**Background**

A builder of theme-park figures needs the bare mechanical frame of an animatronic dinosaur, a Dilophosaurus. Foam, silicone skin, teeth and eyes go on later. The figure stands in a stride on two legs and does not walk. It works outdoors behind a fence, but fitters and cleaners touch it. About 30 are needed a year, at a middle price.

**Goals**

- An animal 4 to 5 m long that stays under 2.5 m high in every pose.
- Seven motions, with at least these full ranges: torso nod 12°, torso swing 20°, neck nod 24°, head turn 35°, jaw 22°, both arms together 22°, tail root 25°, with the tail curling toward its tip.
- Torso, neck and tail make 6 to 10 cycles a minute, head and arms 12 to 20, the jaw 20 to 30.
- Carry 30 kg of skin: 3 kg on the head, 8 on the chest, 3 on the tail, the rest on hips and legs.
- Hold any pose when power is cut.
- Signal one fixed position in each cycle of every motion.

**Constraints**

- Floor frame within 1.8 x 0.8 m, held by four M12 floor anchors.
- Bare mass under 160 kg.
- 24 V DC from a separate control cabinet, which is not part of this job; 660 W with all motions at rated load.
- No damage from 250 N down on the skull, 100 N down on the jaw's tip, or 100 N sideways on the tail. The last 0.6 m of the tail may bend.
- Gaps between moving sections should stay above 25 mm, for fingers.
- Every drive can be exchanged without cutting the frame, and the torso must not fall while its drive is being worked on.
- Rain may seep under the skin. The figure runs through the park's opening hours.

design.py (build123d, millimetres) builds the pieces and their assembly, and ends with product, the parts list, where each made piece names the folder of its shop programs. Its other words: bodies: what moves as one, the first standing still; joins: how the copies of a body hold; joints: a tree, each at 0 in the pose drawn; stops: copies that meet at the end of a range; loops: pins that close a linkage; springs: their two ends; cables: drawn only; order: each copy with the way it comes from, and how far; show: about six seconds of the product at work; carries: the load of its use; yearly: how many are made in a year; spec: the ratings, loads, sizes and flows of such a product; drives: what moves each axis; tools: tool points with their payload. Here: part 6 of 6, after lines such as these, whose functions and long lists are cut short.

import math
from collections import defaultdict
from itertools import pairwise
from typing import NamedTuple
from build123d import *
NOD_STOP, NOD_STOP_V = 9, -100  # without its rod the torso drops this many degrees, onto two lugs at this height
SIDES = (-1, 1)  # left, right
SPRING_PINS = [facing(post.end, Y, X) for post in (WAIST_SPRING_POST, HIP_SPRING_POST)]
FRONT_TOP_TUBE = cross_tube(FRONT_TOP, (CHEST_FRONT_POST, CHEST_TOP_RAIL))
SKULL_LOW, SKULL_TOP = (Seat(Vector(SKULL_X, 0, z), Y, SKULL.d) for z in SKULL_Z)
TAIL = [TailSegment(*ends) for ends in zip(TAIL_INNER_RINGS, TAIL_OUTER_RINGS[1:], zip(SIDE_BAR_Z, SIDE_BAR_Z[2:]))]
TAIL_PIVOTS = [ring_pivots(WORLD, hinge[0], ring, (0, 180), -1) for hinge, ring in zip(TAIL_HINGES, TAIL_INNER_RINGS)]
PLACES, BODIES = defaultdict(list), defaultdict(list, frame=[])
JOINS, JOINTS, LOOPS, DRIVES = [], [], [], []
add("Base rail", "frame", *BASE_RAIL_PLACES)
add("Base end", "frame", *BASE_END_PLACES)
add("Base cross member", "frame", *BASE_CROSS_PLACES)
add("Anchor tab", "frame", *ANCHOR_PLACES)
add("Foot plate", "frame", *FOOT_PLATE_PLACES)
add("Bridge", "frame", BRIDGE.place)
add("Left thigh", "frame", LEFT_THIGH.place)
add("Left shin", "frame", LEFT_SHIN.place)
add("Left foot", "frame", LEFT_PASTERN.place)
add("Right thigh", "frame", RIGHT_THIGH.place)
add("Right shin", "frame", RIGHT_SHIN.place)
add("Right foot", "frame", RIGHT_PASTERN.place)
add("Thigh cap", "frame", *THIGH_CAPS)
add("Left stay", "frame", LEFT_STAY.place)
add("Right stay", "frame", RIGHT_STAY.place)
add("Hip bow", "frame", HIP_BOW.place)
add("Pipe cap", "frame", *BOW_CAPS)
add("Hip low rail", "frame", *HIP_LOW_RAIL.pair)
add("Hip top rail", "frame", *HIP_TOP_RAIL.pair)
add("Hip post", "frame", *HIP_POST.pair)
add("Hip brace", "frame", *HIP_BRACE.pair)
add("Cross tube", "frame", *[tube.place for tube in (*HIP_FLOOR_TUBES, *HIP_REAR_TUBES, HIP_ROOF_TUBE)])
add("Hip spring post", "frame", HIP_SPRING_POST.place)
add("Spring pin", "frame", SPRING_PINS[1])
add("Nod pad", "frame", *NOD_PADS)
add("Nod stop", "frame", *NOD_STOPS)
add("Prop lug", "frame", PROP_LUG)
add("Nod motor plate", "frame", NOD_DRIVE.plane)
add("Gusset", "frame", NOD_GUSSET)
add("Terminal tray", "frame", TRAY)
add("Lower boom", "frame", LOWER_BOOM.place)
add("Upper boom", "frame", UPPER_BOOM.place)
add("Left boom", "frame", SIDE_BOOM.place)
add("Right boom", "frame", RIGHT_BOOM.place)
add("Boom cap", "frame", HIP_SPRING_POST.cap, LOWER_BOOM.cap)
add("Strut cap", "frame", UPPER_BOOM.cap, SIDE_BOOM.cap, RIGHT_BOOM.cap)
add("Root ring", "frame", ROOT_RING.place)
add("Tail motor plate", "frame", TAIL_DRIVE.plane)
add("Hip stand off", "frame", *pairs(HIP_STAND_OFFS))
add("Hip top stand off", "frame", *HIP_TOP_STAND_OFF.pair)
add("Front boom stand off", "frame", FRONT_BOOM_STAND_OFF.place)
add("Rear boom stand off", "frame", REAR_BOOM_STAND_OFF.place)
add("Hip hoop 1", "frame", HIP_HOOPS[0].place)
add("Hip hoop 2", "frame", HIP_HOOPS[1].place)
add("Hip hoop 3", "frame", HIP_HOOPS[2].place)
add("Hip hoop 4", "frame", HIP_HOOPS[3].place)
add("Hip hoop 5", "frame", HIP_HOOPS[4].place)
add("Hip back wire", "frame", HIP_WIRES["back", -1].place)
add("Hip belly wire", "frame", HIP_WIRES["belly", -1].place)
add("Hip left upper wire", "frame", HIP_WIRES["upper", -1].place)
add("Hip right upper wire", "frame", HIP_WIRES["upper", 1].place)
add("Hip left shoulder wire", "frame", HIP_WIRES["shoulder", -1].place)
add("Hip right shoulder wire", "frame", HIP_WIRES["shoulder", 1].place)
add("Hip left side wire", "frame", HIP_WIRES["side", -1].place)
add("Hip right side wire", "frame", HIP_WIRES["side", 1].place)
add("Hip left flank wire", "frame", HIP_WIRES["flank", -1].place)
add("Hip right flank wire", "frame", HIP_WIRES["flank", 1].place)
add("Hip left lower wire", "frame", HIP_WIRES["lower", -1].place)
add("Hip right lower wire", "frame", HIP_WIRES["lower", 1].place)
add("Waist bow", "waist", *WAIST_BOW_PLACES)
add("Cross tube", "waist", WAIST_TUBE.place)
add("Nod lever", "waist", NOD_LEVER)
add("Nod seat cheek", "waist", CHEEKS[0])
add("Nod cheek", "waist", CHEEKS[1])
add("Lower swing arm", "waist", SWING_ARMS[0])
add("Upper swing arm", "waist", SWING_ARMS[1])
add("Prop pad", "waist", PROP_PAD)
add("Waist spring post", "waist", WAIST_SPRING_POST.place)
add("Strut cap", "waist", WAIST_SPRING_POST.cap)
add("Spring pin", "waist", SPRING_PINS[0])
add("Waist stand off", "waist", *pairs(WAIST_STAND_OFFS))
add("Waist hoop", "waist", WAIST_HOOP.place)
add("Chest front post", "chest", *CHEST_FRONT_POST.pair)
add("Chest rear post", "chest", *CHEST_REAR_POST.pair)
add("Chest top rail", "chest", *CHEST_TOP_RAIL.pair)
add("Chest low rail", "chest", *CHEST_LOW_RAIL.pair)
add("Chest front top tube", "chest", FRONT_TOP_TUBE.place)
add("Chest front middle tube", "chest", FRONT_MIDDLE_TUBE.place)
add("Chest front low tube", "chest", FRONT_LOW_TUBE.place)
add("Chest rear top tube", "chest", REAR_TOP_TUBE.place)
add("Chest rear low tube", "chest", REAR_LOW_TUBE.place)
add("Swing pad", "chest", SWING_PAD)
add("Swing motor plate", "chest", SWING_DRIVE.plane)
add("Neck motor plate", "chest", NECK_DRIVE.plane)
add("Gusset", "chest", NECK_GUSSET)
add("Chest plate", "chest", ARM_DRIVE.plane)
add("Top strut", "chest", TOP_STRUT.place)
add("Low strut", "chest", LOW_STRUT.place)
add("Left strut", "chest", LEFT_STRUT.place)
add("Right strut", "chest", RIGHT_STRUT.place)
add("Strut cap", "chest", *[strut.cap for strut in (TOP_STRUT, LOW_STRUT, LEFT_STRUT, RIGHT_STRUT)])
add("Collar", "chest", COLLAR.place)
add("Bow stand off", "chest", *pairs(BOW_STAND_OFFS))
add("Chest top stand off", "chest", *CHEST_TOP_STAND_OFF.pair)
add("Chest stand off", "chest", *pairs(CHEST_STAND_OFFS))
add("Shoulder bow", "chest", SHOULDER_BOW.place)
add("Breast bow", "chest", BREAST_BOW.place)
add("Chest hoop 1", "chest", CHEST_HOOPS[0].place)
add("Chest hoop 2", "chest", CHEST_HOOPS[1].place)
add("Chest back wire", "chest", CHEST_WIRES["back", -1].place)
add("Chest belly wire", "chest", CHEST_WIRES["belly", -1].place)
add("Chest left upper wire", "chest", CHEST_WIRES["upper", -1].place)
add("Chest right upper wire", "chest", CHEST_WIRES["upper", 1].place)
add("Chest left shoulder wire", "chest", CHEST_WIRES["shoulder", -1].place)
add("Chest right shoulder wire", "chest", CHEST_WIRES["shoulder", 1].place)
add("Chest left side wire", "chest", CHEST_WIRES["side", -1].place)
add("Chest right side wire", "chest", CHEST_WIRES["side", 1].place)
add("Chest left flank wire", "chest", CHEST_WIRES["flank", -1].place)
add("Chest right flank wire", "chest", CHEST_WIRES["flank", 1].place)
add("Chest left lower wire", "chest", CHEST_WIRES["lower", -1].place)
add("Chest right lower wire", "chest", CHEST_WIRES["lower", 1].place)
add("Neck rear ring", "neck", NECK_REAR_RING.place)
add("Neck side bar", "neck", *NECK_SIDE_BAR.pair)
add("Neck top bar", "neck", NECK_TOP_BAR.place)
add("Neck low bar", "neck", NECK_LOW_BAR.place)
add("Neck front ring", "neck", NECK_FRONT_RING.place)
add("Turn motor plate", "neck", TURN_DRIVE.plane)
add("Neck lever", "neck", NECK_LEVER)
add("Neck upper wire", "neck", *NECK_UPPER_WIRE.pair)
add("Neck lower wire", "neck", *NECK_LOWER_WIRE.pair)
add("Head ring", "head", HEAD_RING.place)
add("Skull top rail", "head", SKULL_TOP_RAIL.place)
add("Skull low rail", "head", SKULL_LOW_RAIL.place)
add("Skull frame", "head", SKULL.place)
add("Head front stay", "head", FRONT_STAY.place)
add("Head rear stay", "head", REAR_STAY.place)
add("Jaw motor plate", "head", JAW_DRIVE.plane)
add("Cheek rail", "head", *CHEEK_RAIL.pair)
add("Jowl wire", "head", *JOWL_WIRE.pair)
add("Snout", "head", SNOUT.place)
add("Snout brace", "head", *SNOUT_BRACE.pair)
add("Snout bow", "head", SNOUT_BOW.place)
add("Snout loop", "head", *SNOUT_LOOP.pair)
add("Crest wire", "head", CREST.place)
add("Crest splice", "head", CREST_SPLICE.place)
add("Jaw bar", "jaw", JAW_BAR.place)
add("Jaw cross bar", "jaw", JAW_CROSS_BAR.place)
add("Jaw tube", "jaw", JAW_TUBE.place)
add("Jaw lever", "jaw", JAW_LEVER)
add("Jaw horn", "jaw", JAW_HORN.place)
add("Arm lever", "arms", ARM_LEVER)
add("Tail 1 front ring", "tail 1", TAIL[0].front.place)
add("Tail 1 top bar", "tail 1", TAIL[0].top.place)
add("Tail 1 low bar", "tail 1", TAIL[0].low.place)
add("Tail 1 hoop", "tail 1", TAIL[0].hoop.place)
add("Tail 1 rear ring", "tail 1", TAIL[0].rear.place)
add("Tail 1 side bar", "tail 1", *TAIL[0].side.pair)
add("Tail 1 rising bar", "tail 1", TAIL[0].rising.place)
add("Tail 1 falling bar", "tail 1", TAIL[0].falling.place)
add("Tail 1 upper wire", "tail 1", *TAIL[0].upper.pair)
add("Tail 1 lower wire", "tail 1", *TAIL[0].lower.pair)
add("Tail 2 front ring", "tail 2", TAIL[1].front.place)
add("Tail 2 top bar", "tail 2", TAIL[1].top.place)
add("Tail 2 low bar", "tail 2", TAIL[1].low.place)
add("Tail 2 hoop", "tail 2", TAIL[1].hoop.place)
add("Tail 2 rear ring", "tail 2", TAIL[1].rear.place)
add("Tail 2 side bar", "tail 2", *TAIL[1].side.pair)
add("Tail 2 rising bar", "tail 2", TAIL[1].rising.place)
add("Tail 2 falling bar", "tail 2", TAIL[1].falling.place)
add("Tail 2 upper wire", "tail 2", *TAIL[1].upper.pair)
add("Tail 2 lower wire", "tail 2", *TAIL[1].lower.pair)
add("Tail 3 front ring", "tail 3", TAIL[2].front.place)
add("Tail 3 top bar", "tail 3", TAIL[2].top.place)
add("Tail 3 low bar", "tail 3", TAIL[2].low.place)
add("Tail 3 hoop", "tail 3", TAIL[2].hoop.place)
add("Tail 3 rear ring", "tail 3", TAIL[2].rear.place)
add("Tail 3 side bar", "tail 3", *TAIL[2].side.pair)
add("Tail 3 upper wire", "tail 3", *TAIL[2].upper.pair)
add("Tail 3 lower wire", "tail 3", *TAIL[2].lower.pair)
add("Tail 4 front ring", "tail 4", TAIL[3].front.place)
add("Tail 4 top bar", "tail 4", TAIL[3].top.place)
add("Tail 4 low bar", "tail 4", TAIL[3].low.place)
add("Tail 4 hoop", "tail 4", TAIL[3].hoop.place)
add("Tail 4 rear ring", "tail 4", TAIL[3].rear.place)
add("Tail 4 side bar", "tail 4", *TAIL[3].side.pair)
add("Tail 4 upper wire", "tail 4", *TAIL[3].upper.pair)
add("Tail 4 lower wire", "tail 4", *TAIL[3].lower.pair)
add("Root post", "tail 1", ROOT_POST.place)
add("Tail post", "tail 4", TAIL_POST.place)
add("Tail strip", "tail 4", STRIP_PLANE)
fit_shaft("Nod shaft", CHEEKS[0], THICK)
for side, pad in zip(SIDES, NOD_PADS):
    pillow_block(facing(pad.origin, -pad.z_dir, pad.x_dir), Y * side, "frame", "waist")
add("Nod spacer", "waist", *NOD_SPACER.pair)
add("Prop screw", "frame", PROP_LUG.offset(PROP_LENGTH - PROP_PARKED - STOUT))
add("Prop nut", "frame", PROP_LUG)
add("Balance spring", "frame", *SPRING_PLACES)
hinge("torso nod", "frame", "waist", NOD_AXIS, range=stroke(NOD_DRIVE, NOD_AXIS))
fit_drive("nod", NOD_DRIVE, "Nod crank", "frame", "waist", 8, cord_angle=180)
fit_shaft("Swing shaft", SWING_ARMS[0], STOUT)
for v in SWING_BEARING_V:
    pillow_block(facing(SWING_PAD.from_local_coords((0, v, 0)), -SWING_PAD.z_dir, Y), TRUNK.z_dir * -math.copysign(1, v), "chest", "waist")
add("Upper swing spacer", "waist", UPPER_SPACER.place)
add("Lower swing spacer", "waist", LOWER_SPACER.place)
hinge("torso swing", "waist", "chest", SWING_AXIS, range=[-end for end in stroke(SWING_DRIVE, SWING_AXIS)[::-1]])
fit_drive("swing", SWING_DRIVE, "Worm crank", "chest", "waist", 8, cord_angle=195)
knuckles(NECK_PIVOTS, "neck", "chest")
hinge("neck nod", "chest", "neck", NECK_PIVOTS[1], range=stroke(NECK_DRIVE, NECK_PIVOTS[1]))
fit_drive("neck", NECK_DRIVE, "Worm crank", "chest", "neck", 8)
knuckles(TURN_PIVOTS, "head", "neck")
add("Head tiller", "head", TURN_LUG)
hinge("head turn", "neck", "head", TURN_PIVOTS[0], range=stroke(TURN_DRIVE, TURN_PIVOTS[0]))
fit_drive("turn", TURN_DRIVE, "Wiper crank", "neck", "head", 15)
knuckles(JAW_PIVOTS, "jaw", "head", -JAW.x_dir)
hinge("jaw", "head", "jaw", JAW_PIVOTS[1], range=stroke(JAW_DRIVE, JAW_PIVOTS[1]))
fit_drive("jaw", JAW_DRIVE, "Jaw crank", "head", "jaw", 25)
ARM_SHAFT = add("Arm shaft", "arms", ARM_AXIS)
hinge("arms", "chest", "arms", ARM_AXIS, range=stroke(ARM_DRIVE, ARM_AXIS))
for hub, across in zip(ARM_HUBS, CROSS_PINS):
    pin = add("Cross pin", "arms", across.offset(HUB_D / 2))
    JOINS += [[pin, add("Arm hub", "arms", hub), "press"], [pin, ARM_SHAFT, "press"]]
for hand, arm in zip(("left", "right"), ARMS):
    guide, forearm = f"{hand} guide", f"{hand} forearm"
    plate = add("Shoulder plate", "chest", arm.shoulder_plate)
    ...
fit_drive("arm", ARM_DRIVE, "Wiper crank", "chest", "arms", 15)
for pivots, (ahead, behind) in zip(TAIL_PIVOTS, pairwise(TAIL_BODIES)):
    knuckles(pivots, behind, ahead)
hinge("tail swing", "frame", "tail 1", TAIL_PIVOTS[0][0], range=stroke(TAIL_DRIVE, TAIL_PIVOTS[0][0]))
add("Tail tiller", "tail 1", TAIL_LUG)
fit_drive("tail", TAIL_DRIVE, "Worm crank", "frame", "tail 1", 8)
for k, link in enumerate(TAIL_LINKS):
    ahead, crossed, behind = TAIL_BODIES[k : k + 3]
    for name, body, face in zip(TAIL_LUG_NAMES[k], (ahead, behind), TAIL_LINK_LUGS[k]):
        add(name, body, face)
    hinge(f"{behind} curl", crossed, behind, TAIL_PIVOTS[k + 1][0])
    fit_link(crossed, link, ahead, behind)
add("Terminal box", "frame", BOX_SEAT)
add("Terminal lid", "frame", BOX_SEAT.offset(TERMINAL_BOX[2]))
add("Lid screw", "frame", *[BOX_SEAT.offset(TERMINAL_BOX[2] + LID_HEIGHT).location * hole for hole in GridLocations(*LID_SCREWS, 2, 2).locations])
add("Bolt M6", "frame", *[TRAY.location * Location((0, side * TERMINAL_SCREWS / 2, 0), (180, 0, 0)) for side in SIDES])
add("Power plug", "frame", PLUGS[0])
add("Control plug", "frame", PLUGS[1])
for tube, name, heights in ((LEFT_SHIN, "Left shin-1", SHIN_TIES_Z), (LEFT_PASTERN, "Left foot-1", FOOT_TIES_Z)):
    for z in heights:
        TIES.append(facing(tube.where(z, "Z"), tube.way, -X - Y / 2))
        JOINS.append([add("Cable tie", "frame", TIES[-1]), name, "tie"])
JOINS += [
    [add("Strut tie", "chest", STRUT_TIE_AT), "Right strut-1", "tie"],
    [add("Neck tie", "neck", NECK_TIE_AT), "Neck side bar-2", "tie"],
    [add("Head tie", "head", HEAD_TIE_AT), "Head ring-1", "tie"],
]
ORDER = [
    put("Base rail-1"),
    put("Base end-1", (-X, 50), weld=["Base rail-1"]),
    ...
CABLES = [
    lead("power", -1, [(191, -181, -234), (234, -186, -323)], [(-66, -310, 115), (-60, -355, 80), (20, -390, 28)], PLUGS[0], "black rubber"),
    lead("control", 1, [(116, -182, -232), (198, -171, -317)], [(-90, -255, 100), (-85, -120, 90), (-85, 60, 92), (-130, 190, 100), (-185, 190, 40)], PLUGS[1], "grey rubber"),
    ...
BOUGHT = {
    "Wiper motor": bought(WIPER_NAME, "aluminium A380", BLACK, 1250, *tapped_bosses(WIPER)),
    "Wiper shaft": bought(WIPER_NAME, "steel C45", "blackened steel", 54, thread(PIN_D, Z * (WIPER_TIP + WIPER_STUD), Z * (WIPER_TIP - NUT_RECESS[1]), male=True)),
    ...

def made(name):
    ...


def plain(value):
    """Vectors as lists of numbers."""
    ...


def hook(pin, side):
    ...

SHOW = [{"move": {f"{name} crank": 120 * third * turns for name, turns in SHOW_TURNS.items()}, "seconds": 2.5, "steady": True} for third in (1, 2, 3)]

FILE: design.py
product = plain({
    "name": "Animatronic frame",
    "yearly": 30,
    "pieces": {name: BOUGHT.get(name) or made(name) for name in PLACES},
    "bodies": BODIES,
    "joins": JOINS,
    "joints": JOINTS,  # a lever's range is the stroke that its crank gives it
    "stops": [{"joint": "torso nod", "at": -NOD_STOP, "between": ["Waist bow-2", "Nod stop-1"]}],  # past the stroke: it is met only without the rod
    "loops": LOOPS,
    "drives": DRIVES,
    "springs": [
        {"copy": f"Balance spring-{k}", "from": ["frame", hook(SPRING_PINS[1], side)], "to": ["waist", hook(SPRING_PINS[0], side)]} for k, side in enumerate(SIDES, 1)
    ],
    # The payload is foam, skin, teeth and eyes, which also close the cage round the cranks; 16 kg more lie on hip and legs.
    "tools": [
        {"on": "Skull frame-1", "at": SKULL_TOP.point, "payload_kg": 3},
        {"on": "Chest front top tube-1", "at": FRONT_TOP_TUBE.where(0, "Y"), "payload_kg": 8},
        {"on": "Tail 2 top bar-1", "at": TAIL[1].top.end, "payload_kg": 3},
    ],
    "carries": [{"on": ["Chest top rail-1", "Chest top rail-2"], "newtons": 80}, {"on": ["Skull top rail-1"], "newtons": 30}, {"on": ["Tail 2 top bar-1"], "newtons": 30}],
    # One rail: 24 V 65 A, for all seven peaks at once (60.7 A), from a fused and earthed mains supply in the control box, which
    # stands apart with the sequencer, the sound player and the presence sensor's input; the frame carries 24 V only. The box's
    # latching stop button drops the 80 A contactor in that rail.
    # Each motor has its own plus and minus from a pulse-width H-bridge that bears its peak and ramps it up in 0.5 s. The driver
    # learns its current over one free turn from the park signal, and trips after 0.1 s above that curve by a margin: at the crank
    # 6 N m for the nod, 3 for swing, neck and tail, and 1.2 for the wipers. It also trips when the park signal is half a turn late.
    # After a trip it runs back a quarter turn, which frees what was caught, and stays off until it is reset by hand; after the
    # stop button a hold-to-run key does the same. Behind that stand a slow fuse, and a thermal switch in each winding.
    #   nod:                  11 A rated, 19 A peak, driver 25 A, fuse 12 A; cord 2 x 2.5 mm2; park sensor
    #   swing, neck, tail:    3.3 A rated, 6.5 A peak, driver 10 A, fuse 4 A; cord 2 x 1 mm2; park sensor
    #   head turn, jaw, arms: 2.2 A rated, 7.4 A peak, driver 10 A, fuse 3 A; cord 3 x 1 mm2, with the park contact
    # Power lead, 16 x 1 mm2: two cores a motor, and for the nod two pairs, so that no core or pole carries over 9.5 A.
    # Control lead, 12 x 0.75 mm2: the seven park inputs, and the sensors' 24 V (fuse 0.5 A). Each sensor has a cord 3 x 0.25 mm2.
    # No brakes, encoders or fans: the worms hold the pose.
    "cables": CABLES,
    "order": ORDER,
    "show": SHOW,
    "spec": {"grams": 130000, "volts": 24, "watts": 660},
})
